**Background**
Robots that weld with MIG/MAG torches now and then drive the torch neck into a fixture or a misplaced workpiece. On hollow-wrist robots the torch cable runs through the wrist, so the protection has to sit between wrist and neck and let the wire pass. We need an anti-collision sensor that also serves as the torch mount. Dealers will sell it to welding shops, whose own fitters install it.

**Goals**
- Give way to hits from any side and end-on, signal the robot, and return unaided.
- Carry a 0.6 kg neck, centre of mass 110 mm and wire tip 240 mm beyond the mount's front face, without tripping in 2 g air moves.
- Trip below 20 N sideways at the tip and before it moves 10 mm; end-on, below 500 N.
- Let the tip yield at least 30 mm sideways.
- Return a tip 100 mm off the axis to within 0.2 mm.

**Constraints**
- Wrist: 40 H7 recess, 6 mm pin, six M4 threads on a 57 mm circle. It must stay insulated from the torch.
- Cable plug: 15 h6 with a locking groove. Neck shank: 16 h7, 17 mm long, with a keyway.
- Pass a 4.5 mm wire liner, 15 l/min of shielding gas at 2 bar, and 350 A at 60 % duty.
- Stop loop: 24 V DC, 10 mA. A broken wire must read as a collision.
- Survive 1000 N end-on and 150 N sideways at the tip, also with the tip 100 mm off the axis.
- At most 165 mm from wrist face to front face, 55 mm from the axis (signal lead excepted) and 1.2 kg.
- Spatter and grinding dust all round.
- 1,000 a year, from a small machine shop that cannot carry hard tooling for metal parts. One fitter assembles at a bench.

---

**What the neck asks of the joint**

The neck sets a window for the release torque. If I put the pivot about 60 mm behind the front face, the neck's centre of mass is 170 mm from it and the wire tip 300 mm. Held level, the neck asks 0.6 × 9.81 × 0.17 = 1.0 N m, and the moving half of the mount adds nearly 0.1. A 2 g move on top of gravity triples that to 3.2 N m. The upper limit is 20 N × 0.3 m = 6 N m. The joint must hold 3.2 and let go before 6, in every direction.

The crash loads are much larger. 150 N at the tip is 45 N m at the pivot, and with the tip 100 mm off the axis it adds 15 N m of twist. No spring of this size holds that, so the joint needs solid stops that can take it.

**A seat that gives one home position**

I consider three balls in grooves, which return well. But such a seat tips over the line between two balls, at half their radius. At a radius of 11.8 mm the weak lever is 5.9 mm, and holding 3.2 N m there takes 540 N of spring. That already breaks the 500 N end-on limit.

A continuous ring has nearly the same lever all round. So a hollow shaft carries a bulge whose flat front is pressed on a hardened seat ring. The flat runs to a radius of 11.8 mm and then into a crown of radius 4, on which the bulge rocks. The back of the bulge is a ball of radius 10 in the cup of a bronze guide, which centres it and slides in the body's bore. Any tilt drives the guide back, as does a straight push, so one switch sees both.

The spring is 3.6 mm wire, 20 mm outside, with four active coils: 81,500 × 3.6⁴ / (8 × 16.4³ × 4) = 97 N/mm. Fitted 3.1 mm short of its free length of 32.1 mm it gives 300 N, and 300 × 11.8 mm is 3.5 N m. Toward the two slots described below the lever drops to about 11.1 mm, or 3.3 N m. I estimate that friction raises breakaway to 3.9 to 4.2 N m and tripping to about 4.4. A 0.5 mm shim shifts this by 0.6 N m, to take up spring tolerance.

A wider, softer spring is tempting. At 27 mm outside, with the guide's skirt round it, it would need a bore of about 33 mm. The four M4 body bolts on a 32 mm circle leave room for 26.

Twist is held by two 5 mm hardened rollers, pressed into the body and standing in slots of the bulge. The slot throats are ground to 5.01 mm and flare by 10° a side toward the seat, so the pins come free as the bulge lifts and lead it back as it returns.

For the tilt stop, the shaft's shank narrows in a 7° cone. At 7° of tilt the cone lies along the seat ring's 20.2 mm bore, wherever the guide stands. End-on, the guide travels 3.5 mm and meets the rim of the spring seat. In the 45 N m crash the spring takes about 5 N m and the ring the rest, about 2.7 kN near its outer edge. The shaft is weakest where it has narrowed to 15.9 mm round a 6.5 mm bore: 150 N × 282 mm / 382 mm³ = 110 MPa, about 200 with the notch; the core of 16MnCr5 yields near 600. The same steel case-hardens for the ball, crown and cone. The seat ring is through-hardened 100Cr6.

**Keeping 350 A out of the pivot**

If the current crossed the seat it would pass through a small, moving contact and pit it. It needs its own path. Inside, spring and gas tube fill the bore, so the path goes outside: brass flange, aluminium body, an M8 terminal, a 35 mm² copper braid in a silicone sleeve, and a brass neck clamp. Braid and lugs together are about 0.12 m long and drop some 20 mV at 350 A, too little to arc at the joint. The body's bores are hard anodised and the spring seat is phenolic, which keeps stray current out of ring, guide and spring. The two rollers sit in bare holes, so there only the braid's low voltage limits the current. The body's foot and terminal face stay bare.

Towards the wrist, a 7 mm phenolic disc and six phenolic bushes isolate the live flange from the bolts. Each bush has a nose that enters the disc, so the surface path from brass to bolt is 0.8 + 1.6 + 0.8 = 3.2 mm.

Wire and gas share a 6.5 mm passage. Round the 4.5 mm liner 17 mm² remain, and 15 l/min moves through it at about 14 m/s. A PTFE tube bridges the joint. Its front O-ring lies 1.5 mm behind the pivot, so the shaft tilts on it with little sideways motion.

The switch could be struck by the guide in a collision, but 3.5 mm of travel would crush a subminiature switch. I reverse it: an acetal dog on the guide holds the plunger in at rest and leaves it in a hit. The loop is closed at rest, so a broken wire opens it too. Slotted holes in the switch plate set the trip point, at 0.3 mm of push or about 1.5° of tilt. The two wires leave through a grommet and end in push-on terminals outside. The way from there into the wrist is through the guard's window and the flange.

**Making a thousand a year**

Round metal parts are turned from bar, with slots and holes milled after. The body is milled from 6061-T6: the switch box, terminal block and bore belong in one piece, and a casting die would not pay. Flange and neck clamp are C360 brass, which carries current, cuts freely and can be slit into jaws for plug and neck. The rubber guard, bellows and grommet are chloroprene from simple pressed moulds. The cover is laser-cut stainless sheet. The spring is coiled from music wire, ground at both ends and preset. Rollers, O-rings, ear clamps, switch, lugs, warning label and standard screws are bought.

The seat ring goes in from the body's foot, then the two rollers from the sides. The rest follows from the foot: greased shaft, guide, spring, shim, spring seat, gas tube. The flange then closes the stack. Its bolts stand out 6.3 mm and the slack spring 3.1 mm, so the threads catch first and draw it home without a press. Two pins 165° apart allow one orientation only. Dog, switch, grommet, cover and warning label follow from the side, then bellows, neck clamp and jumper. In service, four screws open the switch box, and the slit guard pulls off to reach the wrist bolts. Three of these lie under the switch box and the terminal and need an angled key.

**Check against the brief**

- Holding at 2 g: 97 × 3.1 × 11.1 mm = 3.3 N m against 3.2 without friction; to be tested. Shim steps of 0.5 mm can leave the torque 0.3 N m short, so finer shims must be added. At 2.8 g the neck asks about 4.1 N m and lifts off its seat.
- Side trip below 20 N: about 15 N by estimate with the neck upright; to be tested. Held level and hit from below, the weight adds 1.1 N m: 4.4 + 1.1 = 5.5 N m, or 18 N, which leaves little for a wrong guess at friction; to be tested in that pose too. A spring 0.5 mm longer would take 20 to 21 N there and miss. I shorten the spring rather than leave out the shim, so that the shim can still trim both ways.
- Trip before 10 mm: met once set, 300 × sin 1.5° = 8 mm.
- End-on trip below 500 N: met, 300 + 0.3 × 97 = 330 N plus slight friction.
- Yield of 30 mm: met, 300 × sin 7° = 37 mm.
- Return within 0.2 mm: pin play gives 0.085 mm at 100 mm and guide play 0.035; to be tested with dirt and wear. Unaided, 3.3 N m of spring faces 1.1 of weight and up to 0.7 of friction; the drag of jumper and bellows is to be worked out.
- Crash loads: end-on, the spring takes 640 of the 1000 N and the spring seat's rim the rest, under 10 MPa on phenolic that bears over 100: met. Sideways the shaft holds, but the tilt stop throws about 2.5 kN back on guide and bore; that pressure, and the stress in the sawn flange and neck clamp, must be worked out, then tested. With all the twist on one roller, 15 N m / 11.7 mm = 1.3 kN, and its hole in the body sees about 250 MPa at the edge. That is close to the 275 at which 6061-T6 yields, so the roller needs a longer seat or a steel sleeve, and a test.
- 350 A at 60 %: 271 A rms in 35 mm² is 7.7 A/mm². The braid relies on the metal at its ends for cooling; to be tested.
- Liner and gas: the passage fits; tightness at 2 bar to be tested.
- Wrist insulation: met by disc and bushes, 3.2 mm of surface path against 2.5 by IEC 60664-1 (160 V, pollution degree 3), as long as they are kept clean.
- Stop loop: met, the switch takes 30 V and 0.1 A, and a broken wire opens the loop.
- Interfaces: met for wrist (39.98 mm spigot, six 4.3 mm holes on 57), plug (15 mm socket) and neck (16 mm bore, 17 deep).
- Length: met, 148 of 165 mm. Radius: met, 49 of 55 mm at the jumper. Mass: met, about 1.0 of 1.2 kg by estimate.
- Spatter and dust: bellows and cover close the joint and the switch box; rubber life to be tested. The guard shields the cable socket. Its own slit is at the front, where the hub is solid; over the flange's slit it would leave a gap of at least 1.5 mm into the socket. The flange's slit runs out 1 mm up the waist, and the guard's top edge closes round the waist to 3.5 mm.
- Tooling: met; only the rubber parts need moulds. Volume: not shown; machining and bench hours for 1,000 a year must be added up.

Some limits stay open. End-on travel is only 3.5 mm, so a fast end-on hit reaches the solid stop before the robot halts; the buyer must give its stopping distance, and the travel may have to grow. Pure twist and a straight pull do not release, and the buyer has yet to say if they must; a side hit on a bent neck trips by its tilt. The crown works at an estimated 2000 MPa, which depends on hardness and grease, both to be specified. The outside metal is live during welding. A touch can give a shock, as at the bare wire, so a label on the switch box's cover warns to lock the welding output off while anyone is within reach, and the fitting instructions must open with the same warning. Insulating covers must be added, or the buyer asked whether the label is enough.

design.py (build123d, millimetres) builds the pieces and their assembly, and ends with product, the parts list, where each made piece names the folder of its shop programs. Its other words: bodies: what moves as one, the first standing still; joins: how the copies of a body hold; joints: a tree, each at 0 in the pose drawn; after: joints that move first; flexible: thin and springy; stops: copies that meet at the end of a range; followers: pushed along until they touch; springs: their two ends; cables: drawn only; order: each copy with the way it comes from, and how far; show: about six seconds of the product at work; stands: false if it is held, hung or bolted down; mounted: what a wall, door or bench holds; beside: lies by the product; slings: cloth or cord fast to two bodies; part_of: the larger machine; in_place: wound, tied or threaded where it sits; yearly: how many are made in a year; spec: the ratings, loads, sizes and flows of such a product; turn: leaves its place by turning; drives: what moves each axis; tools: tool points with their payload. Part 1 of 2:

FILE: design.py
"""Anti-collision sensor and torch mount for a hollow-wrist MIG/MAG welding robot.

A spring presses the bulge of a hollow shaft onto a seat ring. A hit on the torch neck rocks the
bulge on its rim or pushes it in; either way the guide goes back, and its dog lets go of the switch.
"""
import math

from build123d import *


HEIGHT = 145
UP = (Align.CENTER, Align.CENTER, Align.MIN)
DOWN = (Align.CENTER, Align.CENTER, Align.MAX)
# A turned outline is a list of corners (diameter, height); a third number is a chamfer, or a radius if negative.

# ---- Flange: mates with the insulating disc (pilot 34, dowel 6, six bolts on 57) and takes the torch cable's plug of 15 h6
FLANGE_D, FLANGE_H = 70, 45
PILOT_D, PILOT_H = 34, 4
DISC_TOP = 10.5
HUB_D, HUB_TOP = 35, 26
STEP_D, STEP_TOP = 28, 32
WAIST_D, WAIST_TOP = 23, 40.5
FOOT_D = 40  # the flange's small disc and the body's foot
MOUNT_HOLE, MOUNT_CIRCLE, MOUNT_COUNT = 7.5, 57, 6
DOWEL_D, DOWEL_L, DOWEL_ANGLE = 6, 8, -90
DOWEL_SEAT = 4.5  # blind in the disc: the dowel touches the live flange and must not reach the wrist
DOWEL_HOLE, DOWEL_HOLE_DEPTH = 6.02, 4.3
LEAD_HOLE, LEAD_RADIUS, LEAD_ANGLE = 11, 18.5, -30
LEAD_HOLE_TOP, LEAD_GROOVE = 14, 8.8  # the hole ends in a step, and a narrower groove runs on up the hub
RECESS_D, MOUTH_D, SOCKET_D, SOCKET_START = 27, 20, 15, 6.5
SOCKET_END, NOSE_D, NOSE_END = 28, 11, 34  # the socket's depths
PASSAGE_D = 6.5  # from end to end: a wire liner of 4.5, and 17 mm2 round it for the gas
FUNNEL_ANGLE = 118  # a drill's cone leads the liner into each narrower bore
FUNNEL = 0.5 / math.tan(math.radians(FUNNEL_ANGLE / 2))
GAS_BORE, GAS_BORE_START = 12, 36.5  # seat of the gas tube
CENTRING_D, CENTRING_DEPTH = 16, 3  # recess for the spring seat
SLIT_W, SLIT_SAW, SLIT_SAW_AT = 2, 50, (30, 16.2)  # the saw's centre in y and z; its run-out
JAW_CUT, JAW_SAW, JAW_SAW_Y, JAW_CUTS = 1.5, 63, 35, (11, 26.3)  # two cuts at the back free the jaws that pinch the plug
BODY_BOLT_CIRCLE, BODY_BOLT_HOLE, BODY_BOLT_L = 32, 5, 12  # wide holes: the bolts swing in past the step
CLOCK_D, CLOCK_L, CLOCK_PRESS, CLOCK_LEAD, CLOCK_ANGLES = 3, 8, 0.02, 0.3, (0, 165)  # two pins clock the body and two the neck clamp, one way round only
FOOT_PIN_R, FOOT_PIN_SEAT, FOOT_PIN_HOLE, FOOT_PIN_DEPTH = 16.5, 5, 3.01, 3.2  # pressed to the end of their reamed holes in the body, sliding in the flange
HUB_SCREW_Z, HUB_SCREW_L = 19.5, 16
HUB_SCREW_SEAT = -7.5
HUB_SCREWS = [(HUB_SCREW_SEAT, y) for y in (11.5, -9.5)]  # the first draws the jaws shut; the second breaks into the socket to lie in the plug's groove
M5_CLEAR, M5_COUNTERBORE = 5.5, 10
FLANGE_OUTSIDE = [(PILOT_D, 0, 0.5), (PILOT_D, PILOT_H), (FLANGE_D, PILOT_H, 0.5), (FLANGE_D, DISC_TOP, 0.5), (HUB_D, DISC_TOP),
                  (HUB_D, HUB_TOP, 0.5), (STEP_D, HUB_TOP), (STEP_D, STEP_TOP, 1.5), (WAIST_D, STEP_TOP), (WAIST_D, WAIST_TOP),
                  (FOOT_D, WAIST_TOP, 0.3), (FOOT_D, FLANGE_H, 0.3)]
FLANGE_INSIDE = [(RECESS_D, 0, 0.5), (RECESS_D, PILOT_H), (MOUTH_D, PILOT_H), (SOCKET_D, SOCKET_START), (SOCKET_D, SOCKET_END),
                 (NOSE_D, SOCKET_END, 0.6), (NOSE_D, NOSE_END), (PASSAGE_D, NOSE_END + FUNNEL * (NOSE_D - PASSAGE_D)), (PASSAGE_D, GAS_BORE_START),
                 (GAS_BORE, GAS_BORE_START), (GAS_BORE, FLANGE_H - CENTRING_DEPTH, 0.6), (CENTRING_D, FLANGE_H - CENTRING_DEPTH), (CENTRING_D, FLANGE_H, 0.4)]

# ---- Insulating disc: mates with the hollow wrist (recess 40 H7, pin 6, six M4 on 57); bushes keep the wrist's bolts off the live flange
INSULATOR_T, INSULATOR_BORE, INSULATOR_HOLE = 7, 34.04, 6.2
INSULATOR_NOTCH = 9
WRIST_SPIGOT_D, WRIST_SPIGOT_H = 39.98, 2  # centres the disc in the wrist
WRIST_PIN_ANGLE = DOWEL_ANGLE + 180  # a blind hole in the underside takes the wrist's own pin
INSULATOR_AT = (88, 25, WRIST_SPIGOT_H)
BUSH_BORE, BUSH_HEAD_D, BUSH_HEAD_H, BUSH_PLAY, BUSH_PRESS = 4.3, 11.4, 2.4, 0.1, 0.05  # the bore clears M4 to ISO 273, fine
BUSH_L, BUSH_NOSE = DISC_TOP - PILOT_H - BUSH_PLAY, 1.6  # the nose enters the disc: 3.2 of creepage from brass to bolt
BUSH_NOSE_D = INSULATOR_HOLE - 0.3  # the noses stand clear in their holes: pilot and dowel locate the flange
M4_WASHER = (4.3, 9, 0.8)  # ISO 7089, glued in a recess of the collar, which bears 50 MPa with the bolts at 2 N m
BUSH_TOP = BUSH_HEAD_H + M4_WASHER[2]
INSULATOR_OUTSIDE = [(WRIST_SPIGOT_D, -WRIST_SPIGOT_H, 0.4), (WRIST_SPIGOT_D, 0), (FLANGE_D, 0, 0.5), (FLANGE_D, INSULATOR_T, 0.5)]
INSULATOR_INSIDE = [(INSULATOR_BORE, -WRIST_SPIGOT_H, 0.5), (INSULATOR_BORE, INSULATOR_T, 0.5)]
BUSH_OUTSIDE = [(BUSH_NOSE_D, -BUSH_L - BUSH_NOSE, 0.3), (BUSH_NOSE_D, -BUSH_L), (MOUNT_HOLE + BUSH_PRESS, -BUSH_L, 0.4),
                (MOUNT_HOLE + BUSH_PRESS, 0), (BUSH_HEAD_D, 0), (BUSH_HEAD_D, BUSH_TOP)]
BUSH_INSIDE = [(BUSH_BORE, -BUSH_L - BUSH_NOSE), (BUSH_BORE, BUSH_HEAD_H), (M4_WASHER[1] + BUSH_PLAY, BUSH_HEAD_H), (M4_WASHER[1] + BUSH_PLAY, BUSH_TOP)]

# ---- Guard (heights from the wrist face)
SKIRT_D, SKIRT_H = 76, 15.5
COLLAR_D, COLLAR_H, COLLAR_TOP_D, GUARD_H = 44, 25, 42, 31.5
GUARD_GRIP = 0.8  # the rubber is this much smaller than the hub
GUARD_FLOOR = DISC_TOP - PILOT_H
POCKET_D, POCKET_DEPTH = 12, 7.4  # room for the bush's collar, the washer and an M4 cap head
GUARD_SLIT = 1.5
GUARD_LIP = STEP_TOP - PILOT_H + 0.3  # from here up the guard closes round the flange's waist, over the end of the flange's slit
WINDOW_W, WINDOW_H, WINDOW_Z = 10, 7, 24.5
CHANNEL_D, CHANNEL_RADIUS = 10, 15  # the lead's way up to the window
HEAD_RELIEFS = [(-9.5, 12), (-9.5, -10.5)]  # room for the hub screws' heads
GUARD_OUTSIDE = [(SKIRT_D, 0, -0.6), (SKIRT_D - 0.5, SKIRT_H, -1), (COLLAR_D, SKIRT_H, -0.5), (COLLAR_D - 0.3, COLLAR_H, -0.6),
                 (COLLAR_TOP_D, COLLAR_H + 0.5), (COLLAR_TOP_D - 0.3, GUARD_H, -0.6)]
GUARD_INSIDE = [(FLANGE_D + 0.7, 0, -0.5), (FLANGE_D + 0.4, GUARD_FLOOR), (HUB_D - GUARD_GRIP, GUARD_FLOOR, -0.8), (HUB_D - GUARD_GRIP - 0.3, HUB_TOP - PILOT_H),
                (STEP_D + 0.4, HUB_TOP - PILOT_H, -0.5), (STEP_D, GUARD_LIP), (WAIST_D - GUARD_GRIP, GUARD_LIP, -0.5), (WAIST_D - GUARD_GRIP - 0.1, GUARD_H, -0.5)]

# ---- Body (heights from its foot)
BODY_D, BODY_H, FOOT_H, BODY_EDGE = 37, 52, 5.5, 0.8
BOX_W, BOX_H, BOX_FACE = 26, 35, 27
BLOCK_W, BLOCK_FACE, BLOCK_H, BLOCK_KNEE, BLOCK_TOP_W = 20, 26, 23, 11.5, 10
BLOCK_ROOT = 19.6  # the block's flanks slope only outside this
BODY_BLEND = 6.5  # where box and block meet the round
TERMINAL_Z = 11
BORE_D, BORE_END, RING_D, RING_LEAD = 26, 45.5, 24, 0.4
CAVITY_FLOOR, CAVITY_W, CAVITY_NARROW, CAVITY_LONG, CAVITY_R = 16.5, 22, 13, 30, 2.2  # switch cavity
NOTCH_W, NOTCH_FLOOR, GROMMET_Y, GROMMET_Z = 6.5, 19.5, -23, 12.3
COVER_T, COVER_SCREWS, COVER_HOLE, COVER_SCREW_L = 1, (19, 29), 3.4, 6
LABEL_W, LABEL_H, LABEL_T = 24, 21, 0.5  # between the heads of the cover's screws
BODY_BOLT_DEPTH, COVER_SCREW_DEPTH, PLATE_SCREW_DEPTH = 7.5, 6, 4.2  # full thread
BORE_LEAD = 0.5
BODY_INSIDE = [(BORE_D + 2 * BORE_LEAD, 0), (BORE_D, BORE_LEAD), (BORE_D, BORE_END), (RING_D, BORE_END, RING_LEAD), (RING_D, BODY_H)]

# ---- The joint
TILT, PUSH = 7, 3.5
RING_L, RING_BORE, RING_PRESS = 10.5, 20.2, 0.05  # its face is the seat, its bore the tilt stop; the anodising adds 0.025 to the press
RING_COLLAR_D, RING_COLLAR_T, RING_ROOT = 25.8, 2, 0.3
SEAT_Z = FLANGE_H + BORE_END - RING_COLLAR_T
BULGE_FRONT, BULGE_BACK, BULGE_PLAY, BALL_R, BALL_END = 3, 2.5, 0.1, 10, 7.4
BULGE_R = (BORE_D - BULGE_PLAY) / 2
PIVOT_Z = SEAT_Z - BULGE_FRONT
ROCK_R, CROWN_R, RIM_EDGE = 11.8, 4, 0.3  # the seat face is flat to ROCK_R; beyond it the bulge rolls on a crown, at 2000 MPa
ROCK_Z = BULGE_FRONT - CROWN_R
LIFT = ROCK_R * math.sin(math.radians(TILT)) - ROCK_Z * (1 - math.cos(math.radians(TILT)))  # the guide's way at full tilt
PIN_D, PIN_L, PIN_PRESS, PIN_BACK = 5, 8, 0.02, 1.2  # graded rollers, pressed in flush, a little behind the pivot
PIN_Z, PIN_TIP = PIVOT_Z - PIN_BACK, BODY_D / 2 - PIN_L
SLOT_W, SLOT_THROAT, SLOT_FLARE = 5.01, 0.2, 10  # the throat is ground to the pin and runs past its centre; the flare frees the pin as the bulge lifts
SLOT_FLOOR, SLOT_ROOT, SLOT_MOUTH = 9.7, 0.5, 1
TWIST = 0.8  # the play in the flares while the bulge is lifted; seated, the throats leave 0.05 in all, or 0.08 mm at a tip 100 off the axis
RING_OUTSIDE = [(RING_COLLAR_D, 0, 0.2), (RING_COLLAR_D, RING_COLLAR_T), (RING_D + RING_PRESS, RING_COLLAR_T, -RING_ROOT), (RING_D + RING_PRESS, RING_L, 0.4)]
RING_INSIDE = [(RING_BORE, 0, 0.3), (RING_BORE, RING_L, 0.4)]

# ---- Shaft (heights from the pivot)
SHAFT_D, SHAFT_ROOT, SPIGOT_D, SPIGOT_PLAY, SHAFT_END = 18, 0.6, 20, 0.02, 28.5
STOP_END, STOP_ROOT = 18.2, 1  # the shank narrows in a cone of TILT, which lies along the ring's bore at full tilt, at any push
STOP_START = (RING_BORE - SHAFT_D * math.cos(math.radians(TILT))) / 2 / math.sin(math.radians(TILT))
STOP_D = SHAFT_D - 2 * (STOP_END - STOP_START) * math.tan(math.radians(TILT))
SPIGOT_START = STOP_END + (SPIGOT_D - SPIGOT_PLAY - STOP_D) / 2
SEAL_CORD, GROOVE_W, GROOVE_DEPTH, SHAFT_SEAL = 1.5, 2, 1.2, 22.2
CLAMP_PIN_R, CLAMP_PIN_SEAT, CLAMP_PIN_DEPTH = 7.5, 4, 4.2  # pressed to the end of their reamed holes in the shaft, line to line in the clamp
SHAFT_GAS_END, SHAFT_THREAD, SHAFT_PITCH, SHAFT_THREAD_DEPTH = 6, 10, 1, 9
SHAFT_FRONT = [(SHAFT_D, BULGE_FRONT), (SHAFT_D, STOP_START), (STOP_D, STOP_END, -STOP_ROOT), (SPIGOT_D - SPIGOT_PLAY, SPIGOT_START), (SPIGOT_D - SPIGOT_PLAY, SHAFT_END, 0.4)]
SHAFT_INSIDE = [(GAS_BORE + 0.8, -BALL_END), (GAS_BORE, 1 - BALL_END), (GAS_BORE, SHAFT_GAS_END), (PASSAGE_D, SHAFT_GAS_END + FUNNEL * (GAS_BORE - PASSAGE_D)), (PASSAGE_D, SHAFT_END)]

# ---- Guide, spring and gas tube
GUIDE_PLAY, GUIDE_BORE, SKIRT_BORE, CUP_PLAY = 0.06, 12.4, 20.6, 0.02  # the anodising takes 0.025 of the play
GUIDE_FACE = 4.2  # behind the pivot, clear of the pins and of the tilted bulge
SEAT_BASE, SEAT_RIM, SEAT_SPIGOT, SEAT_PLAY = 2, 6, 1.4, 0.1
SHIM = (14, 20, 0.5)  # left out for a strong spring, doubled for a weak one: 0.6 N m each
SPRING_D, SPRING_WIRE, SPRING_COILS, SPRING_FITTED, SPRING_FREE = 20, 3.6, 4, 29, 32.1  # ends ground, solid at 21.6; 97 N/mm: 300 N to break away, 4.4 N m with friction to trip
SPRING_Z = FLANGE_H + SEAT_BASE + SHIM[2]
GUIDE_Z = FLANGE_H + SEAT_RIM + PUSH
CUP_Z = PIVOT_Z - GUIDE_Z
GUIDE_H = CUP_Z - GUIDE_FACE
GUIDE_ROOF = SPRING_Z + SPRING_FITTED - GUIDE_Z
GUIDE_OUTSIDE = [(BORE_D - GUIDE_PLAY, 0, 0.4), (BORE_D - GUIDE_PLAY, GUIDE_H, 0.4)]
GUIDE_INSIDE = [(SKIRT_BORE, 0, 0.4), (SKIRT_BORE, GUIDE_ROOF), (GUIDE_BORE, GUIDE_ROOF), (GUIDE_BORE, GUIDE_H)]
SEAT_OUTSIDE = [(CENTRING_D - SEAT_PLAY, -SEAT_SPIGOT, 0.3), (CENTRING_D - SEAT_PLAY, 0), (BORE_D - SEAT_PLAY, 0, 0.3), (BORE_D - SEAT_PLAY, SEAT_RIM, 0.3)]
SEAT_INSIDE = [(GUIDE_BORE, -SEAT_SPIGOT), (GUIDE_BORE, SEAT_BASE), (SKIRT_BORE, SEAT_BASE), (SKIRT_BORE, SEAT_RIM, 0.3)]
TUBE_Z = FLANGE_H - CENTRING_DEPTH  # the collar's underside
TUBE_LAND, TUBE_TAIL_D, TUBE_COLLAR_D, TUBE_COLLAR_H = 11.4, 11.9, 15, 1.5
TUBE_D = GAS_BORE - 2 * GROOVE_DEPTH
TUBE_TAIL, TUBE_L, TUBE_HEAD = 5.2, 44.5, 5
TUBE_SEALS = (-2.7, TUBE_L - TUBE_HEAD / 2)  # the front one lies near the pivot, so that the shaft can tilt on it
TUBE_OUTSIDE = [(TUBE_TAIL_D, -TUBE_TAIL, 0.4), (TUBE_TAIL_D, 0), (TUBE_COLLAR_D, 0), (TUBE_COLLAR_D, TUBE_COLLAR_H), (TUBE_D, TUBE_COLLAR_H),
                (TUBE_D, TUBE_L - TUBE_HEAD), (TUBE_LAND, TUBE_L - TUBE_HEAD), (TUBE_LAND, TUBE_L, 0.4)]
TUBE_INSIDE = [(PASSAGE_D, -TUBE_TAIL, 0.7), (PASSAGE_D, TUBE_L, 0.5)]

# ---- Switch, its plate and the dog (heights from the body's foot)
DOG_D, DOG_L, DOG_BORE, DOG_Z, DOG_FLAT = 5, 9.9, 2.2, 13.5, 12.7
DOG_EDGE, DOG_SEAT_D, DOG_SLOT_W, DOG_SCREW_L = 0.1, 6, 5.4, 12
DOG_SLOT_L, DOG_SLOT_Z = DOG_SLOT_W + PUSH + 1, DOG_Z - PUSH / 2
SWITCH_L, SWITCH_H, SWITCH_T, SWITCH_FOOT, SWITCH_PITCH, SWITCH_HOLE = 12.8, 6.5, 5.8, 1.5, 6.5, 2  # a subminiature snap switch
PLUNGER_X, PLUNGER_D, PLUNGER_FREE, PLUNGER_PRESSED = -1.5, 1.6, 5.9, 0.55
SWITCH_PINS, SWITCH_PIN = (-5.08, 0, 5.08), (0.5, 3.5, 1.2)  # COM, NO, NC
SWITCH_Z = DOG_Z + DOG_D / 2 + PLUNGER_FREE - PLUNGER_PRESSED
PLATE_W, PLATE_H, PLATE_T, PLATE_Z = 21.4, 19, 2.5, 17.5
PLATE_SCREWS, PLATE_SLOT = [(-8, -5), (8, 5)], (4.2, 2.7)  # the slots set the trip point
PLATE_GAP_W, PLATE_GAP_TOP = 7, 0  # the dog's way through the plate
SWITCH_SCREW_L, SWITCH_SCREW_HEAD, SWITCH_SCREW_HOLE, SWITCH_SCREW_SUNK = 10, 4.5, 2.2, 0.1  # from the plate's back, into nuts
SWITCH_SCREWS = [(PLUNGER_X + side * SWITCH_PITCH / 2, SWITCH_Z - PLATE_Z) for side in (-1, 1)]
GROMMET_W, GROMMET_DEEP, GROMMET_OUT, GROMMET_IN = 8.5, 10, 2, 1
GROMMET_HOLE, GROMMET_SQUEEZE, SPOUT_D, SPOUT_L = (3.1, 1.4), 0.9, 5.4, 3.5  # the hole grips both wires; the waist is over size for its notch
BOX_WALL = (BOX_W - CAVITY_W) / 2

# ---- Neck clamp (heights from the underside of its head): takes a torch neck with a shank of 16 h7
CLAMP_D, CLAMP_H = 34, 22.5
CLAMP_Z = HEIGHT - CLAMP_H
STEM_D, STEM_SOCKET, WEB_T, WEB_HOLE = 25, 9, 5.5, 10.2  # the socket takes the shaft, whose end backs the web
STEM_SEAT = PIVOT_Z + SHAFT_END - CLAMP_Z
STEM_END, WEB_TOP = STEM_SEAT - STEM_SOCKET, STEM_SEAT + WEB_T
NECK_BORE, NECK_SEAT, NECK_NOSE = 16, 5.5, 14
CLAMP_SCREW_AT, CLAMP_SCREW_L = (12, -7.5, 13.5), 16
CLAMP_SLIT, CLAMP_SAW, CLAMP_SAW_AT = 1.5, 50, (23, 26.5)  # the saw's centre in x and z
RELIEF_SAW, RELIEF_SAW_AT = 32, (13, 15.8, 7.3)  # frees the jaw behind the slit
KEY_ANGLE, KEY_Z, KEY_L, KEY_TIP = 205, 16, 8, 7  # a set screw stands in the neck's keyway
LUG_ANGLE, LUG_FLAT, LUG_Z = 130, 15.5, 13.5
CLAMP_OUTSIDE = [(STEM_D, STEM_END, 1), (STEM_D, 0), (CLAMP_D, 0, 0.5), (CLAMP_D, CLAMP_H, 0.5)]
CLAMP_INSIDE = [(SPIGOT_D + 0.8, STEM_END), (SPIGOT_D, STEM_END + 1), (SPIGOT_D, STEM_SEAT), (WEB_HOLE, STEM_SEAT), (WEB_HOLE, WEB_TOP),
                (NECK_NOSE, WEB_TOP), (NECK_NOSE, NECK_SEAT, 0.3), (NECK_BORE, NECK_SEAT), (NECK_BORE, CLAMP_H, 0.7)]
HOLLOW_HEAD_D, HOLLOW_HEAD_H, HOLLOW_L, HOLLOW_HEX, HOLLOW_HEX_DEPTH = 13.6, 4.5, 13.5, 7, 3
HOLLOW_RELIEF_D, HOLLOW_RELIEF_L = 8.7, 2
HOLLOW_OUTSIDE = [(SHAFT_THREAD, -HOLLOW_L, 0.7), (SHAFT_THREAD, -HOLLOW_RELIEF_L), (HOLLOW_RELIEF_D, -HOLLOW_RELIEF_L), (HOLLOW_RELIEF_D, 0),
                  (HOLLOW_HEAD_D, 0, 0.2), (HOLLOW_HEAD_D, HOLLOW_HEAD_H, 0.4)]
HOLLOW_INSIDE = [(PASSAGE_D, -HOLLOW_L, 0.5), (PASSAGE_D, 1 - FUNNEL * (HOLLOW_HEX - PASSAGE_D)), (HOLLOW_HEX, 1), (HOLLOW_HEX, HOLLOW_HEAD_H)]

# ---- Bellows (heights from its lower edge), its ear clamps and the ring in its fold
BELLOWS_Z = 80.5
BELLOWS_H = CLAMP_Z - BELLOWS_Z
CUFF_D, CUFF_BEAD_D, SMALL_CUFF_D, FOLD_D, FOLD_Z = 44, 45, 30, 40.5, 25.5
VALLEY_D, VALLEY_Z, BELLOWS_WALL = 33, 20.2, 1.7
RING_WIRE, RING_ARC = 1.6, 358
BAND_W, BAND_T, BAND_SQUEEZE, BAND_Z = 7, 0.6, 0.12, (86, 115)  # the squeeze is a share of the cuff's wall
EAR_W, EAR_H, EAR_WAIST = 9.5, 3.4, 6
HOOKS, TONGUE, OVERLAP = (10, 14.5, 19), (12.5, 30), (-22, 32)  # along the band from the ear
BODY_TOP = FLANGE_H + BODY_H - BELLOWS_Z
BELLOWS_OUTSIDE = [(CUFF_BEAD_D, 0, -0.6), (CUFF_BEAD_D, 1.4), (CUFF_D, 1.9), (CUFF_D, 9.1), (CUFF_D + 0.6, 9.5), (CUFF_D + 0.6, BODY_TOP + 1, -3.2),
                   (VALLEY_D, VALLEY_Z - 1, -0.9), (VALLEY_D, VALLEY_Z + 0.8, -1), (FOLD_D + 2.6, FOLD_Z, -3), (SMALL_CUFF_D, 30.3, -0.6),
                   (SMALL_CUFF_D, 38.1), (SMALL_CUFF_D + 1.4, 38.6), (SMALL_CUFF_D + 1.4, 39.6), (SMALL_CUFF_D, 40.3), (SMALL_CUFF_D, BELLOWS_H, -0.5)]
BELLOWS_INSIDE = [(BODY_D, 0, -0.6), (BODY_D, BODY_TOP), (VALLEY_D + 2, BODY_TOP), (VALLEY_D - 2 * BELLOWS_WALL, VALLEY_Z - 2.3, -1.5),
                  (VALLEY_D - 2 * BELLOWS_WALL, VALLEY_Z + 1.6, -2), (FOLD_D - 2.4, FOLD_Z, -1.3), (STEM_D, 30, -1.5), (STEM_D, BELLOWS_H, -0.5)]

# ---- Jumper: copper braid of 35 mm2 between two lugs, in a silicone sleeve
PALM_W, PALM_T, BARREL_D, BRAID_D, BARREL_RISE = 14, 3, 10.6, 8.2, 6.3  # under the sleeve
BARREL_START, BARREL_END = 11.5, 20
LOWER_LEAN, UPPER_DROOP, SLEEVE_WALL = 55, 15, 0.9
JUMPER_BOW = [(-32.5, -21, 79), (-34, -19.5, 94), (-35, -15, 108), (-34.5, -7.5, 121)]
SLEEVE_SIZES = [(12.4, 18), (13.4, 17), (16, 16), (20, 15), (21, 15), (20, 14.5), (17, 13.5), (15, 12.4)]  # outward and across, from mouth to mouth
TERMINAL_BOLT_L, LUG_BOLT_L = 16, 12
LOCK_WASHERS = {4: (7, 1.2), 8: (12.7, 2)}  # DIN 7980: outside, thickness
M6_WASHER, M6_WAVE = (6.4, 12, 1.6), (6.4, 12, 0.5)  # ISO 7089, and DIN 137 pressed flat

# ---- Signal lead
WIRE_D, LEAD_SLEEVE_D, LEAD_SLEEVE_BORE = 1.6, 7.4, 5
LEAD_BEND, LEAD_RISE = 6.5, 55  # radius and angle at which it turns up from the grommet
LEAD_WAY, LEAD_END = [(30, 70.5), (34.5, 80.5), (38, 93), (40.6, 106.5), (43.2, 119), (45.8, 129.5)], (0.27, 0, 1)  # x and z
TIE_W, TIE_T, TIE_HEAD, TIE_AT = 2.5, 1, (4.2, 4.7, 3.6), (0.025, 0.95)
WIRE_BEND, WIRE_DROP, ANCHOR_ANGLE = 5, 7, 38  # in the box the wires come down at this x, and a tie on their bend bears on the grommet
PLUG_D, PLUG_L, PLUG_NECK_D, PLUG_NECK_L, PLUG_WALL = 7.8, 28.5, 5.2, 7, 0.6
PLUGS = [((49.7, -25.5, 136.3), (0.1, 0, 1)), ((47.6, -18, 136.5), (0.42, 0.25, 1))]  # foot and direction


def polar(radius, angle):
    return radius * math.cos(math.radians(angle)), radius * math.sin(math.radians(angle))


def radial(angle, radius, z):
    """A plane that looks outward at that angle round the axis; its y is up."""
    return Plane(origin=(*polar(radius, angle), z), x_dir=(*polar(1, angle + 90), 0), z_dir=(*polar(1, angle), 0))


def half_section(outside, inside):
    """The section of a round piece, from its two outlines."""
    corners = outside + inside[::-1]
    with BuildSketch(Plane.XZ) as section:
        with BuildLine():
            Polyline(*[(d / 2, z) for d, z, *_ in corners], close=True)
        make_face()
        for d, z, *edge in corners:
            if edge:
                corner = section.vertices().sort_by_distance((d / 2, z, 0))[0]
                chamfer(corner, edge[0]) if edge[0] > 0 else fillet(corner, -edge[0])
    return section.sketch


def groove(diameter, z):
    """The section of an O-ring groove in that diameter, centred at z."""
    low, high = z - GROOVE_W / 2, z + GROOVE_W / 2
    return half_section([(diameter + 1, low), (diameter + 1, high)], [(diameter - 2 * GROOVE_DEPTH, low), (diameter - 2 * GROOVE_DEPTH, high)])


MOUNT_HOLES = [polar(MOUNT_CIRCLE / 2, k * 360 / MOUNT_COUNT) for k in range(MOUNT_COUNT)]
BOLT_ANGLES = (45, 135, 225, 315)
BODY_BOLTS = [polar(BODY_BOLT_CIRCLE / 2, angle) for angle in BOLT_ANGLES]
COVER_HOLES = [(x * COVER_SCREWS[0] / 2, y * COVER_SCREWS[1] / 2) for x, y in ((-1, -1), (1, -1), (1, 1), (-1, 1))]
DOWEL_AT, WRIST_PIN_AT, LEAD_AT = polar(MOUNT_CIRCLE / 2, DOWEL_ANGLE), polar(MOUNT_CIRCLE / 2, WRIST_PIN_ANGLE), polar(LEAD_RADIUS, LEAD_ANGLE)
FOOT_PINS, CLAMP_PINS = [[polar(radius, angle) for angle in CLOCK_ANGLES] for radius in (FOOT_PIN_R, CLAMP_PIN_R)]
BLOCK_FLANK = [(BLOCK_W / 2, BLOCK_KNEE), (BLOCK_TOP_W / 2, BLOCK_H)]


def make_flange():
    with BuildPart() as flange:
        revolve(half_section(FLANGE_OUTSIDE, FLANGE_INSIDE), Axis.Z)
        with Locations(*MOUNT_HOLES):
            Cylinder(MOUNT_HOLE / 2, DISC_TOP, align=UP, mode=Mode.SUBTRACT)
        with Locations((*DOWEL_AT, PILOT_H)):
            Cylinder(DOWEL_HOLE / 2, DOWEL_HOLE_DEPTH, align=UP, mode=Mode.SUBTRACT)
        with Locations(LEAD_AT):  # the lead's way into the wrist
            Cylinder(LEAD_HOLE / 2, LEAD_HOLE_TOP, align=UP, mode=Mode.SUBTRACT)
            Cylinder(LEAD_GROOVE / 2, STEP_TOP, align=UP, mode=Mode.SUBTRACT)
        with Locations(*[(x, y, WAIST_TOP) for x, y in BODY_BOLTS]):
            Cylinder(BODY_BOLT_HOLE / 2, FLANGE_H - WAIST_TOP, align=UP, mode=Mode.SUBTRACT)
        with Locations(*[(x, y, FLANGE_H) for x, y in FOOT_PINS]):
            CounterSinkHole(FOOT_PIN_HOLE / 2, FOOT_PIN_HOLE / 2 + CLOCK_LEAD, FOOT_PIN_DEPTH, 90)
        with Locations(Plane.YZ.location * Pos(*SLIT_SAW_AT)):
            Cylinder(SLIT_SAW / 2, SLIT_W, mode=Mode.SUBTRACT)
        with Locations(*[(0, JAW_SAW_Y, z) for z in JAW_CUTS]):
            Cylinder(JAW_SAW / 2, JAW_CUT, align=UP, mode=Mode.SUBTRACT)
        for x, y in HUB_SCREWS:
            with Locations(Plane(origin=(x, y, HUB_SCREW_Z), z_dir=(-1, 0, 0))):
                Cylinder(M5_COUNTERBORE / 2, HUB_D / 2, align=UP, mode=Mode.SUBTRACT)
                Cylinder(M5_CLEAR / 2, -x, align=DOWN, mode=Mode.SUBTRACT)
                Cylinder(5 / 2, HUB_D, align=DOWN, mode=Mode.SUBTRACT)  # M5
    return flange.part


def make_insulating_disc():
    with BuildPart() as disc:
        revolve(half_section(INSULATOR_OUTSIDE, INSULATOR_INSIDE), Axis.Z)
        with Locations(*MOUNT_HOLES):
            Cylinder(INSULATOR_HOLE / 2, INSULATOR_T, align=UP, mode=Mode.SUBTRACT)
        with Locations(LEAD_AT):
            Cylinder(INSULATOR_NOTCH / 2, 2 * INSULATOR_T, mode=Mode.SUBTRACT)
        with Locations((*DOWEL_AT, INSULATOR_T)):
            Cylinder(DOWEL_D / 2, DOWEL_SEAT, align=DOWN, mode=Mode.SUBTRACT)
        with Locations(WRIST_PIN_AT):
            Cylinder(DOWEL_HOLE / 2, DOWEL_SEAT, align=UP, mode=Mode.SUBTRACT)
    return disc.part


def make_insulating_bush():
    with BuildPart() as bush:
        revolve(half_section(BUSH_OUTSIDE, BUSH_INSIDE), Axis.Z)
    return bush.part


def make_guard():
    with BuildPart() as guard:
        revolve(half_section(GUARD_OUTSIDE, GUARD_INSIDE), Axis.Z)
        with Locations(*[(x, y, GUARD_FLOOR) for x, y in MOUNT_HOLES]):
            Cone(POCKET_D / 2, POCKET_D / 2 - 0.15, POCKET_DEPTH, align=UP, mode=Mode.SUBTRACT)
        with Locations(*HEAD_RELIEFS):
            Cylinder(CHANNEL_D / 2, HUB_TOP - PILOT_H - 1, align=UP, mode=Mode.SUBTRACT)
        with Locations(polar(CHANNEL_RADIUS, LEAD_ANGLE)):
            Cylinder(CHANNEL_D / 2, WINDOW_Z + WINDOW_H / 2, align=UP, mode=Mode.SUBTRACT)
        with BuildSketch(radial(LEAD_ANGLE, CHANNEL_RADIUS, WINDOW_Z - 0.1)):
            RectangleRounded(WINDOW_W - 0.2, WINDOW_H, 2.5)
        extrude(amount=COLLAR_D / 2, mode=Mode.SUBTRACT)
        Box(GUARD_SLIT, SKIRT_D, GUARD_H, align=(Align.CENTER, Align.MAX, Align.MIN), mode=Mode.SUBTRACT)  # it opens here to go round the hub, which is solid in front
    return guard.part


def body_outline(diameter, block=True, blend=BODY_BLEND):
    """The body as seen along the axis: a round with the switch box and, low down, the terminal block."""
    with BuildSketch() as outline:
        with Locations(Rot(0, 0, -90)):
            Circle(diameter / 2)
        Rectangle(BOX_W, BOX_FACE, align=(Align.CENTER, Align.MAX))
        if block:
            Rectangle(BLOCK_FACE, BLOCK_W, align=(Align.MAX, Align.CENTER))
            Rectangle(BOX_W / 2 + blend, BLOCK_W / 2 + blend, align=(Align.MAX, Align.MAX))
            with Locations((-BOX_W / 2 - blend, -BLOCK_W / 2 - blend)):  # the nook between box and block
                Circle(blend, mode=Mode.SUBTRACT)
        fillet([v for v in outline.vertices() if abs(math.hypot(v.X, v.Y) - diameter / 2) < 0.01], blend)
    return outline.sketch


def cavity_outline():
    """The switch cavity; it leaves the corners of the box for the cover's screws."""
    with BuildSketch() as cavity:
        Rectangle(CAVITY_W, CAVITY_W)
        Rectangle(CAVITY_NARROW, CAVITY_LONG)
        fillet([v for v in cavity.vertices() if abs(v.X) > CAVITY_NARROW / 2 + 1 or abs(v.Y) > CAVITY_W / 2 + 1], CAVITY_R)
    return cavity.sketch


def make_body():
    box_face = Plane(origin=(0, -BOX_FACE, BOX_H / 2), x_dir=(1, 0, 0), z_dir=(0, -1, 0))
    cavity_floor = box_face.offset(CAVITY_FLOOR - BOX_FACE)
    slope = (FOOT_D - BODY_D) / 2
    with BuildPart() as body:
        extrude(Pos(0, 0, FOOT_H + slope) * body_outline(BODY_D), amount=-slope, taper=-45)
        extrude(body_outline(FOOT_D), amount=BLOCK_H, mode=Mode.INTERSECT)  # the foot's sloping top
        extrude(body_outline(FOOT_D), amount=FOOT_H)
        extrude(body_outline(BODY_D), amount=BLOCK_H)
        extrude(body_outline(BODY_D, block=False), amount=BOX_H)
        Cylinder(BODY_D / 2, BODY_H, align=UP, rotation=(0, 0, -90))
        chamfer(body.edges().group_by(Axis.Z)[-1], BODY_EDGE)
        with BuildSketch(Plane.YZ.offset(-BLOCK_ROOT)):
            Polygon(BLOCK_FLANK[0], (BLOCK_W, BLOCK_H), BLOCK_FLANK[1], align=None)
            mirror(about=Plane.YZ)
        extrude(amount=-BLOCK_FACE, mode=Mode.SUBTRACT)
        revolve(half_section(BODY_INSIDE, [(0, 0), (0, BODY_H)]), Axis.Z, mode=Mode.SUBTRACT)
        with Locations(*BODY_BOLTS):
            Cylinder(4 / 2, BODY_BOLT_DEPTH, align=UP, mode=Mode.SUBTRACT)  # M4
        with Locations(*FOOT_PINS):
            Cylinder((CLOCK_D - CLOCK_PRESS) / 2, FOOT_PIN_SEAT, align=UP, mode=Mode.SUBTRACT)
        with Locations(radial(180, BLOCK_FACE, TERMINAL_Z)):
            Cylinder(8 / 2, BLOCK_FACE, align=DOWN, mode=Mode.SUBTRACT)  # M8
        with Locations(radial(0, 0, PIN_Z - FLANGE_H)):
            Cylinder((PIN_D - PIN_PRESS) / 2, FOOT_D, mode=Mode.SUBTRACT)
        extrude(box_face * cavity_outline(), amount=CAVITY_FLOOR - BOX_FACE, mode=Mode.SUBTRACT)
        with BuildSketch(cavity_floor):
            with Locations((0, DOG_SLOT_Z - BOX_H / 2)):
                SlotOverall(DOG_SLOT_L, DOG_SLOT_W, rotation=90)
        extrude(amount=-CAVITY_FLOOR, mode=Mode.SUBTRACT)
        with BuildSketch(box_face):
            with Locations((BOX_W / 2, GROMMET_Z - BOX_H / 2)):
                Rectangle(4 * BOX_WALL, NOTCH_W)
        extrude(amount=NOTCH_FLOOR - BOX_FACE, mode=Mode.SUBTRACT)
        with Locations(box_face), Locations(*COVER_HOLES):
            Cylinder(3 / 2, COVER_SCREW_DEPTH, align=DOWN, mode=Mode.SUBTRACT)  # M3
        with Locations(cavity_floor), Locations(*PLATE_SCREWS):
            Cylinder(2.5 / 2, PLATE_SCREW_DEPTH, align=DOWN, mode=Mode.SUBTRACT)  # M2.5
    return body.part


def make_seat_ring():
    with BuildPart() as ring:
        revolve(half_section(RING_OUTSIDE, RING_INSIDE), Axis.Z)
    return ring.part


def bulge_section():
    """A zone of a sphere; its seat face runs out in the crown."""
    crown_end = (ROCK_R + CROWN_R, ROCK_Z)
    with BuildSketch(Plane.XZ) as section:
        with BuildLine():
            Polyline(crown_end, (crown_end[0], -BULGE_BACK), (0, -BULGE_BACK), (0, BULGE_FRONT), (ROCK_R, BULGE_FRONT))
            RadiusArc((ROCK_R, BULGE_FRONT), crown_end, CROWN_R)
        make_face()
        Circle(BULGE_R, mode=Mode.INTERSECT)
        fillet([v for v in section.vertices() if v.X > ROCK_R + 0.1 and abs(v.Y) > 1], RIM_EDGE)
    return section.sketch


def slot_wall():
    """One wall of a pin's slot as seen from outside: the throat where the pin rests, and the flare toward the seat."""
    knee = SLOT_THROAT - PIN_BACK
    return [(SLOT_W / 2, -BULGE_BACK - 1), (SLOT_W / 2, knee), (SLOT_W / 2 + (BULGE_FRONT - knee) * math.tan(math.radians(SLOT_FLARE)), BULGE_FRONT)]


def pin_slot():
    wall = slot_wall() + [(SLOT_W, BULGE_FRONT), (SLOT_W, BULGE_FRONT + 2)]
    with BuildPart() as slot:
        with BuildSketch(radial(0, SLOT_FLOOR, 0)) as outline:
            Polygon(*wall, *[(-x, z) for x, z in wall[::-1]], align=None)
            fillet([v for v in outline.vertices() if abs(v.Y - BULGE_FRONT) < 0.01 and abs(v.X) < SLOT_W - 0.01], SLOT_MOUTH)
        extrude(amount=BULGE_R)
        fillet(slot.edges().group_by(Axis.X)[0], SLOT_ROOT)  # round roots, against quench cracks
    return slot.part


def make_shaft():
    slot = pin_slot()
    with BuildPart() as shaft:
        revolve(bulge_section(), Axis.Z)
        with BuildSketch(Plane.XZ):
            Circle(BALL_R)
            Rectangle(BALL_R, BALL_END, align=(Align.MIN, Align.MAX), mode=Mode.INTERSECT)
        revolve(axis=Axis.Z)  # the ball behind the bulge
        revolve(half_section(SHAFT_FRONT, [(0, BULGE_FRONT), (0, SHAFT_END)]), Axis.Z)
        fillet(shaft.edges().filter_by(GeomType.CIRCLE).filter_by(lambda edge: abs(edge.radius - SHAFT_D / 2) < 0.05).sort_by(Axis.Z)[0], SHAFT_ROOT)
        revolve(groove(SPIGOT_D, SHAFT_SEAL), Axis.Z, mode=Mode.SUBTRACT)
        revolve(half_section(SHAFT_INSIDE, [(0, -BALL_END), (0, SHAFT_END)]), Axis.Z, mode=Mode.SUBTRACT)
        with Locations((0, 0, SHAFT_END)):
            Cylinder(SHAFT_THREAD / 2, SHAFT_THREAD_DEPTH, align=DOWN, mode=Mode.SUBTRACT)  # M10 x 1
            with Locations(*CLAMP_PINS):
                Cylinder((CLOCK_D - CLOCK_PRESS) / 2, CLAMP_PIN_SEAT, align=DOWN, mode=Mode.SUBTRACT)
        with PolarLocations(0, 2):
            add(slot, mode=Mode.SUBTRACT)
    return shaft.part


def make_guide():
    with BuildPart() as guide:
        revolve(half_section(GUIDE_OUTSIDE, GUIDE_INSIDE), Axis.Z)
        with Locations((0, 0, CUP_Z + CUP_PLAY)):
            Sphere(BALL_R + CUP_PLAY, mode=Mode.SUBTRACT)
        with Locations(radial(-90, DOG_FLAT, FLANGE_H + DOG_Z - GUIDE_Z)):
            Cylinder(DOG_SEAT_D / 2, 1, align=UP, mode=Mode.SUBTRACT)  # spot face for the dog
            Cylinder(2 / 2, 4, align=DOWN, mode=Mode.SUBTRACT)  # M2
    return guide.part


def make_spring():
    with BuildPart() as spring:
        Cylinder(SPRING_D / 2, SPRING_FITTED, align=UP)
        Cylinder(SPRING_D / 2 - SPRING_WIRE, SPRING_FITTED, align=UP, mode=Mode.SUBTRACT)
    return spring.part


def make_spring_seat():
    with BuildPart() as seat:
        revolve(half_section(SEAT_OUTSIDE, SEAT_INSIDE), Axis.Z)
    return seat.part


def make_gas_tube():
    with BuildPart() as tube:
        revolve(half_section(TUBE_OUTSIDE, TUBE_INSIDE), Axis.Z)
        for z in TUBE_SEALS:
            revolve(groove(GAS_BORE, z), Axis.Z, mode=Mode.SUBTRACT)
    return tube.part


def make_dog():
    with BuildPart() as dog:
        Cylinder(DOG_D / 2, DOG_L, align=UP)
        chamfer(dog.edges().filter_by(GeomType.CIRCLE).sort_by(Axis.Z)[-1], DOG_EDGE)
        Cylinder(DOG_BORE / 2, DOG_L, align=UP, mode=Mode.SUBTRACT)
    return dog.part


def make_switch_plate():
    with BuildPart() as plate:
        with BuildSketch():
            RectangleRounded(PLATE_W, PLATE_H, CAVITY_R)
            with Locations((0, PLATE_GAP_TOP - PLATE_H / 2)):
                SlotOverall(PLATE_H, PLATE_GAP_W, rotation=90, mode=Mode.SUBTRACT)
            with Locations(*PLATE_SCREWS):
                SlotOverall(*PLATE_SLOT, rotation=90, mode=Mode.SUBTRACT)
        extrude(amount=PLATE_T)
        with Locations(*[Location((x, y, 0), (180, 0, 0)) for x, y in SWITCH_SCREWS]):
            CounterSinkHole(SWITCH_SCREW_HOLE / 2, SWITCH_SCREW_HEAD / 2 + SWITCH_SCREW_SUNK, counter_sink_angle=90)
    return plate.part


def make_cover():
    with BuildPart() as cover:
        with BuildSketch():
            RectangleRounded(BOX_W, BOX_H, 0.5)
            with Locations(*COVER_HOLES):
                Circle(COVER_HOLE / 2, mode=Mode.SUBTRACT)
        extrude(amount=COVER_T)
    return cover.part


def make_grommet():
    """Its hole runs along z, with z = 0 at the box's outer wall; the cover presses on its -x side."""
    front = BOX_FACE + GROMMET_Y
    layers = [(0, GROMMET_OUT, GROMMET_DEEP, GROMMET_W), (-BOX_WALL, BOX_WALL, BOX_FACE - NOTCH_FLOOR + GROMMET_SQUEEZE, NOTCH_W + GROMMET_SQUEEZE),
              (-BOX_WALL - GROMMET_IN, GROMMET_IN, BOX_FACE - NOTCH_FLOOR + 0.4, GROMMET_W)]
    with BuildPart() as grommet:
        for z, thick, deep, wide in layers:
            with Locations((-front, 0, z)):
                Box(deep, wide, thick, align=(Align.MIN, Align.CENTER, Align.MIN))
        with Locations((0, 0, GROMMET_OUT)):
            Cylinder(SPOUT_D / 2, SPOUT_L, align=UP)
        with BuildSketch():
            SlotOverall(*GROMMET_HOLE)
        extrude(amount=GROMMET_W, both=True, mode=Mode.SUBTRACT)
    return grommet.part


def make_bellows():
    with BuildPart() as bellows:
        revolve(half_section(BELLOWS_OUTSIDE, BELLOWS_INSIDE), Axis.Z)
    return bellows.part


def make_fold_ring():
    with BuildPart() as ring:
        with BuildSketch(Plane.XZ):
            with Locations(((VALLEY_D + RING_WIRE) / 2, 0)):
                Circle(RING_WIRE / 2)
        revolve(axis=Axis.Z, revolution_arc=RING_ARC)
    return ring.part


def make_neck_clamp():
    x, y, z = CLAMP_SCREW_AT
    with BuildPart() as clamp:
        revolve(half_section(CLAMP_OUTSIDE, CLAMP_INSIDE), Axis.Z)
        with Locations(*[(x, y, STEM_SEAT) for x, y in CLAMP_PINS]):
            Cylinder(CLOCK_D / 2, CLAMP_PIN_DEPTH, align=UP, mode=Mode.SUBTRACT)
        with Locations(Plane(origin=(CLAMP_SAW_AT[0], 0, CLAMP_SAW_AT[1]), z_dir=(0, 1, 0))):
            Cylinder(CLAMP_SAW / 2, CLAMP_SLIT, mode=Mode.SUBTRACT)
        with Locations(RELIEF_SAW_AT):
            Cylinder(RELIEF_SAW / 2, CLAMP_SLIT, mode=Mode.SUBTRACT)
        with Locations(Plane(origin=(x, y, z), z_dir=(0, -1, 0))):
            Cylinder(M5_COUNTERBORE / 2, CLAMP_D / 2, align=UP, mode=Mode.SUBTRACT)
            Cylinder(M5_CLEAR / 2, -y, align=DOWN, mode=Mode.SUBTRACT)
            Cylinder(5 / 2, CLAMP_D, align=DOWN, mode=Mode.SUBTRACT)  # M5
        with Locations(radial(KEY_ANGLE, 0, KEY_Z)):
            Cylinder(5 / 2, CLAMP_D, align=UP, mode=Mode.SUBTRACT)  # M5
        with Locations(radial(LUG_ANGLE, LUG_FLAT, LUG_Z)):
            Box(CLAMP_D, 2 * CLAMP_H, CLAMP_D, align=UP, mode=Mode.SUBTRACT)  # the lug's contact face
            Cylinder(6 / 2, LUG_FLAT, align=DOWN, mode=Mode.SUBTRACT)  # M6
    return clamp.part


def make_hollow_screw():
    with BuildPart() as screw:
        revolve(half_section(HOLLOW_OUTSIDE, HOLLOW_INSIDE), Axis.Z)
        with BuildSketch(Plane.XY.offset(HOLLOW_HEAD_H)):
            RegularPolygon((HOLLOW_HEX + 0.05) / 2, 6, major_radius=False)
        extrude(amount=-HOLLOW_HEX_DEPTH, mode=Mode.SUBTRACT)
    return screw.part


# ---- Bought parts
def shank_section(d, length):
    """The section of a screw's shank, with its chamfered tip."""
    return half_section([(d, -length, min(0.12 * d, 0.6)), (d, 0)], [(0, -length), (0, 0)])


def make_cap_screw(d, length):
    head, key = {2: (3.8, 1.5), 5: (8.5, 4)}[d]  # ISO 4762
    with BuildPart() as screw:
        revolve(shank_section(d, length), Axis.Z)
        revolve(half_section([(head, 0), (head, d, 0.08 * d)], [(0, 0), (0, d)]), Axis.Z)
        with BuildSketch(Plane.XY.offset(d)):
            RegularPolygon(key / 2, 6, major_radius=False)
        extrude(amount=-0.55 * d, mode=Mode.SUBTRACT)
    return screw.part


def make_hex_bolt(d, length):
    flats, high = {4: (7, 2.8), 6: (10, 4), 8: (13, 5.3)}[d]  # ISO 4017
    with BuildPart() as bolt:
        with BuildSketch():
            RegularPolygon(flats / 2, 6, major_radius=False)
        extrude(amount=high)
        revolve(half_section([(flats, 0), (1.16 * flats, 0.15 * high), (1.16 * flats, 0.85 * high), (flats, high)], [(0, 0), (0, high)]), Axis.Z, mode=Mode.INTERSECT)
        revolve(shank_section(d, length), Axis.Z)
    return bolt.part


def make_button_screw(d, length):
    head, high, key = 5.7, 1.65, 2  # ISO 7380, M3
    with BuildPart() as screw:
        with BuildSketch(Plane.XZ):
            with BuildLine():
                Polyline((0.7 * key, high), (0, high), (0, 0), (head / 2, 0), (head / 2, 0.25))
                RadiusArc((head / 2, 0.25), (0.7 * key, high), -0.55 * head)
            make_face()
        revolve(axis=Axis.Z)
        revolve(shank_section(d, length), Axis.Z)
        with BuildSketch(Plane.XY.offset(high)):
            RegularPolygon(key / 2, 6, major_radius=False)
        extrude(amount=-1.1, mode=Mode.SUBTRACT)
    return screw.part


def make_pan_screw(d, length):
    head, high = 5, 2.1  # ISO 7045, M2.5
    with BuildPart() as screw:
        revolve(half_section([(head, 0), (head, high, -0.9)], [(0, 0), (0, high)]), Axis.Z)
        revolve(shank_section(d, length), Axis.Z)
        with Locations(Location((0, 0, high)), Location((0, 0, high), 90)):
            Box(2, 0.45, 1, align=DOWN, mode=Mode.SUBTRACT)
    return screw.part


def make_countersunk_screw(d, length):
    head, key = SWITCH_SCREW_HEAD, 1.3  # ISO 10642, M2
    with BuildPart() as screw:
        revolve(shank_section(d, length), Axis.Z)
        Cone(d / 2, head / 2, (head - d) / 2, align=DOWN)
        with BuildSketch():
            RegularPolygon(key / 2, 6, major_radius=False)
        extrude(amount=-0.8, mode=Mode.SUBTRACT)
    return screw.part


def make_nut(d):
    flats, high = 4, 1.6  # ISO 4032, M2
    with BuildPart() as nut:
        with BuildSketch():
            RegularPolygon(flats / 2, 6, major_radius=False)
        extrude(amount=high)
        revolve(half_section([(flats, 0), (1.16 * flats, 0.15 * high), (1.16 * flats, 0.85 * high), (flats, high)], [(d, 0), (d, high)]), Axis.Z, mode=Mode.INTERSECT)
    return nut.part


def make_set_screw(d, length):
    with BuildPart() as screw:
        revolve(shank_section(d, length), Axis.Z)
        with BuildSketch():
            RegularPolygon(d / 4, 6, major_radius=False)
        extrude(amount=-0.6 * d, mode=Mode.SUBTRACT)
    return screw.part


def make_washer(bore, outside, thick):
    with BuildPart() as washer:
        Cylinder(outside / 2, thick, align=UP)
        Cylinder(bore / 2, thick, align=UP, mode=Mode.SUBTRACT)
    return washer.part


def make_lock_washer(d):
    outside, thick = LOCK_WASHERS[d]
    with BuildPart() as washer:
        Cylinder(outside / 2, thick, align=UP)
        Cylinder(outside / 2 - thick, thick, align=UP, mode=Mode.SUBTRACT)
        with Locations(Location((outside / 2, 0, thick / 2), (30, 0, 0))):  # the slanting split
            Box(outside / 2, 0.3, 4 * thick, mode=Mode.SUBTRACT)
    return washer.part


def make_dowel(d, length, edge=None):
    with BuildPart() as pin:
        Cylinder(d / 2, length, align=UP)
        chamfer(pin.edges().filter_by(GeomType.CIRCLE), edge or 0.1 * d)
    return pin.part


def make_o_ring(bore):
    with BuildPart() as ring:
        Torus((bore + SEAL_CORD) / 2, SEAL_CORD / 2)
    return ring.part

def make_ear_clamp(cuff, seat):
    """A stepless one-ear clamp as crimped on a cuff that lies on that seat, its ear toward -y."""
    r = (cuff - BAND_SQUEEZE * (cuff - seat)) / 2
    lap, top = r + 2 * BAND_T, r + BAND_T + EAR_H

    def along(arc):
        return -90 + math.degrees(arc / lap)

    def sector(inner, outer, width, start, end):
        with BuildSketch(Plane.XZ.rotated((0, 0, along(start)))) as band:
            with Locations(((inner + outer) / 2, 0)):
                Rectangle(outer - inner, width)
        return band.sketch, Axis.Z, along(end) - along(start)

    with BuildPart() as clamp:
        Cylinder(r + BAND_T, BAND_W)
        Cylinder(r, BAND_W, mode=Mode.SUBTRACT)
        revolve(*sector(r + BAND_T / 2, lap, BAND_W, *OVERLAP))
        revolve(*sector(r + BAND_T, lap + 0.4, BAND_W / 2, *TONGUE))  # the raised rib in which the band's tongue runs
        for arc in HOOKS:
            revolve(*sector(r + BAND_T, lap + 1, BAND_W / 2, -arc - 1.2, -arc + 1.2), mode=Mode.SUBTRACT)
            revolve(*sector(r + BAND_T / 2, lap + 0.3, BAND_W / 3, -arc + 0.4, -arc + 1.3))
        with BuildSketch() as ear:
            Polygon((-EAR_WAIST / 2, -r - 0.3), (-EAR_W / 2, -top + 1.4), (-EAR_W / 2, -top), (EAR_W / 2, -top), (EAR_W / 2, -top + 1.4), (EAR_WAIST / 2, -r - 0.3), align=None)
            fillet(ear.vertices().group_by(Axis.Y)[0], 0.9)
        extrude(amount=BAND_W / 2, both=True)
        with BuildSketch():
            Polygon((-EAR_WAIST / 2 + 1, -r - BAND_T), (-EAR_W / 2 + BAND_T, -top + 1.3), (-EAR_W / 2 + BAND_T, -top + 0.9), (EAR_W / 2 - BAND_T, -top + 0.9),
                    (EAR_W / 2 - BAND_T, -top + 1.3), (EAR_WAIST / 2 - 1, -r - BAND_T), align=None)
        extrude(amount=BAND_W, both=True, mode=Mode.SUBTRACT)
        with BuildSketch(Plane.XZ.offset(top)):
            SlotOverall(EAR_W - 2.3, 2.4)
        extrude(amount=-0.5, taper=30, mode=Mode.SUBTRACT)  # the dimple that stiffens the ear
    return clamp.part


def make_warning_label():
    with BuildPart() as label:
        with BuildSketch():
            RectangleRounded(LABEL_W, LABEL_H, 1)
        extrude(amount=LABEL_T)
    return label.part


def make_switch_case():
    top = SWITCH_H - SWITCH_FOOT
    with BuildPart() as case:
        with Locations((0, top - SWITCH_H / 2, 0)):
            Box(SWITCH_L, SWITCH_H, SWITCH_T, align=UP)
        chamfer(case.edges().filter_by(Axis.Z), 0.4)
        with GridLocations(SWITCH_PITCH, 0, 2, 1):
            Cylinder(SWITCH_HOLE / 2, SWITCH_T, align=UP, mode=Mode.SUBTRACT)
        with Locations(Location((PLUNGER_X, top - 1, SWITCH_T / 2), (90, 0, 0))):
            Cylinder(PLUNGER_D / 2 + 0.05, 2.4, mode=Mode.SUBTRACT)
    return case.part


def make_switch_plunger():
    foot = SWITCH_H - SWITCH_FOOT - 1.2
    with BuildPart() as plunger:
        with Locations(Location((PLUNGER_X, (PLUNGER_FREE + foot) / 2, SWITCH_T / 2), (90, 0, 0))):
            Cylinder(PLUNGER_D / 2, PLUNGER_FREE - foot)
        fillet(plunger.edges().group_by(Axis.Y)[-1], PLUNGER_D / 5)
    return plunger.part


def make_switch_terminals():
    with BuildPart() as pins:
        with Locations(*[(x, -SWITCH_FOOT - SWITCH_PIN[1] / 2, SWITCH_T / 2) for x in SWITCH_PINS]):
            Box(*SWITCH_PIN)
    return pins.part


def make_lug(stud):
    """A tubular copper lug: its palm lies on z = 0 round the stud, and the braid leaves along +x."""
    with BuildPart() as lug:
        Cylinder(PALM_W / 2, PALM_T, align=UP)
        Box(PALM_W / 2 + 0.7, PALM_W, PALM_T, align=(Align.MIN, Align.CENTER, Align.MIN))
        with BuildSketch(Plane.YZ.offset(PALM_W / 2 + 0.6)):
            with Locations((0, PALM_T / 2)):
                RectangleRounded(PALM_W, PALM_T, 0.6)
        with BuildSketch(Plane.YZ.offset(BARREL_START)):
            with Locations((0, BARREL_RISE)):
                RectangleRounded(BARREL_D, BARREL_D, BARREL_D / 2 - 0.05)
        loft()
        with Locations(Plane.YZ.offset(BARREL_END).location * Pos(0, BARREL_RISE)):
            Cylinder(BARREL_D / 2, BARREL_END - BARREL_START, align=DOWN)
            Cylinder(BRAID_D / 2, BARREL_END - BARREL_START - 0.5, align=DOWN, mode=Mode.SUBTRACT)
        Cylinder(stud / 2 + 0.2, PALM_T, align=UP, mode=Mode.SUBTRACT)
    return lug.part


LOWER_LUG = radial(180, BLOCK_FACE, FLANGE_H + TERMINAL_Z).location * Rot(0, 0, 90 - LOWER_LEAN)
UPPER_LUG = radial(LUG_ANGLE, LUG_FLAT, CLAMP_Z + LUG_Z).location * Rot(0, 0, -UPPER_DROOP)


def in_barrel(lug, x):
    return (lug * Pos(x, 0, BARREL_RISE)).position


def jumper_way():
    """The braid's centre line from barrel to barrel."""
    points = [in_barrel(LOWER_LUG, BARREL_END), *JUMPER_BOW, in_barrel(UPPER_LUG, BARREL_END)]
    return Edge.make_spline([Vector(p) for p in points], [LOWER_LUG.x_axis.direction, -UPPER_LUG.x_axis.direction])


def make_jumper_sleeve():
    bow = jumper_way()
    points = [in_barrel(LOWER_LUG, BARREL_START), bow @ 0, *map(Vector, JUMPER_BOW), bow @ 1, in_barrel(UPPER_LUG, BARREL_START)]
    ways = [bow % 0, bow % 0, *[bow.tangent_at(Vector(p)) for p in JUMPER_BOW], bow % 1, bow % 1]
    outward = [(-1, 0, 0)] * 5 + [(-1, -0.2, 0.5), (-0.4, -0.2, 1), (0, 0, 1)]
    planes = [Plane(origin=p, x_dir=Vector(out) - way * way.dot(Vector(out)), z_dir=way) for p, way, out in zip(points, ways, outward)]
    with BuildPart() as sleeve:
        for wall, mode in ((0, Mode.ADD), (SLEEVE_WALL, Mode.SUBTRACT)):
            for plane, (out, across) in zip(planes, SLEEVE_SIZES):
                with BuildSketch(plane):
                    Ellipse(out / 2 - wall, across / 2 - wall)
            loft(mode=mode)
    return sleeve.part


def lead_way():
    """The lead's centre line: off the grommet's spout, round a bend, and up."""
    start = Vector(BOX_W / 2 + GROMMET_OUT, GROMMET_Y, FLANGE_H + GROMMET_Z)
    with BuildLine() as way:
        spout = Line(start, start + (SPOUT_L, 0, 0))
        run, rise = LEAD_BEND * math.sin(math.radians(LEAD_RISE)), LEAD_BEND * (1 - math.cos(math.radians(LEAD_RISE)))
        bend = TangentArc(spout @ 1, spout @ 1 + (run, 0, rise), tangent=spout % 1)
        Spline(bend @ 1, *[(x, GROMMET_Y, z) for x, z in LEAD_WAY], tangents=(bend % 1, LEAD_END))
    return way.wire()


def make_lead_sleeve():
    way = lead_way()
    with BuildPart() as sleeve:
        with BuildSketch(Plane(origin=way @ 0, z_dir=way % 0)):
            Circle(LEAD_SLEEVE_D / 2)
            Circle(LEAD_SLEEVE_BORE / 2, mode=Mode.SUBTRACT)
        sweep(path=way)
    return sleeve.part


def make_cable_tie():
    r = LEAD_SLEEVE_D / 2 - 0.2
    with BuildPart() as tie:
        Cylinder(r + TIE_T, TIE_W)
        with Locations((r + TIE_HEAD[2] / 2, 0, 0)):
            Box(*TIE_HEAD[::-1])
        Cylinder(r, TIE_HEAD[0], mode=Mode.SUBTRACT)
    return tie.part


def make_anchor_tie():
    """A cable tie drawn tight round both wires."""
    with BuildPart() as tie:
        with BuildSketch():
            SlotOverall(2 * WIRE_D + 2 * TIE_T, WIRE_D + 2 * TIE_T, rotation=90)
        extrude(amount=TIE_W / 2, both=True)
        with Locations(((WIRE_D + TIE_HEAD[2]) / 2, 0, 0)):
            Box(*TIE_HEAD[::-1])
        with BuildSketch():
            SlotOverall(2 * WIRE_D, WIRE_D, rotation=90)
        extrude(amount=TIE_W, both=True, mode=Mode.SUBTRACT)
    return tie.part
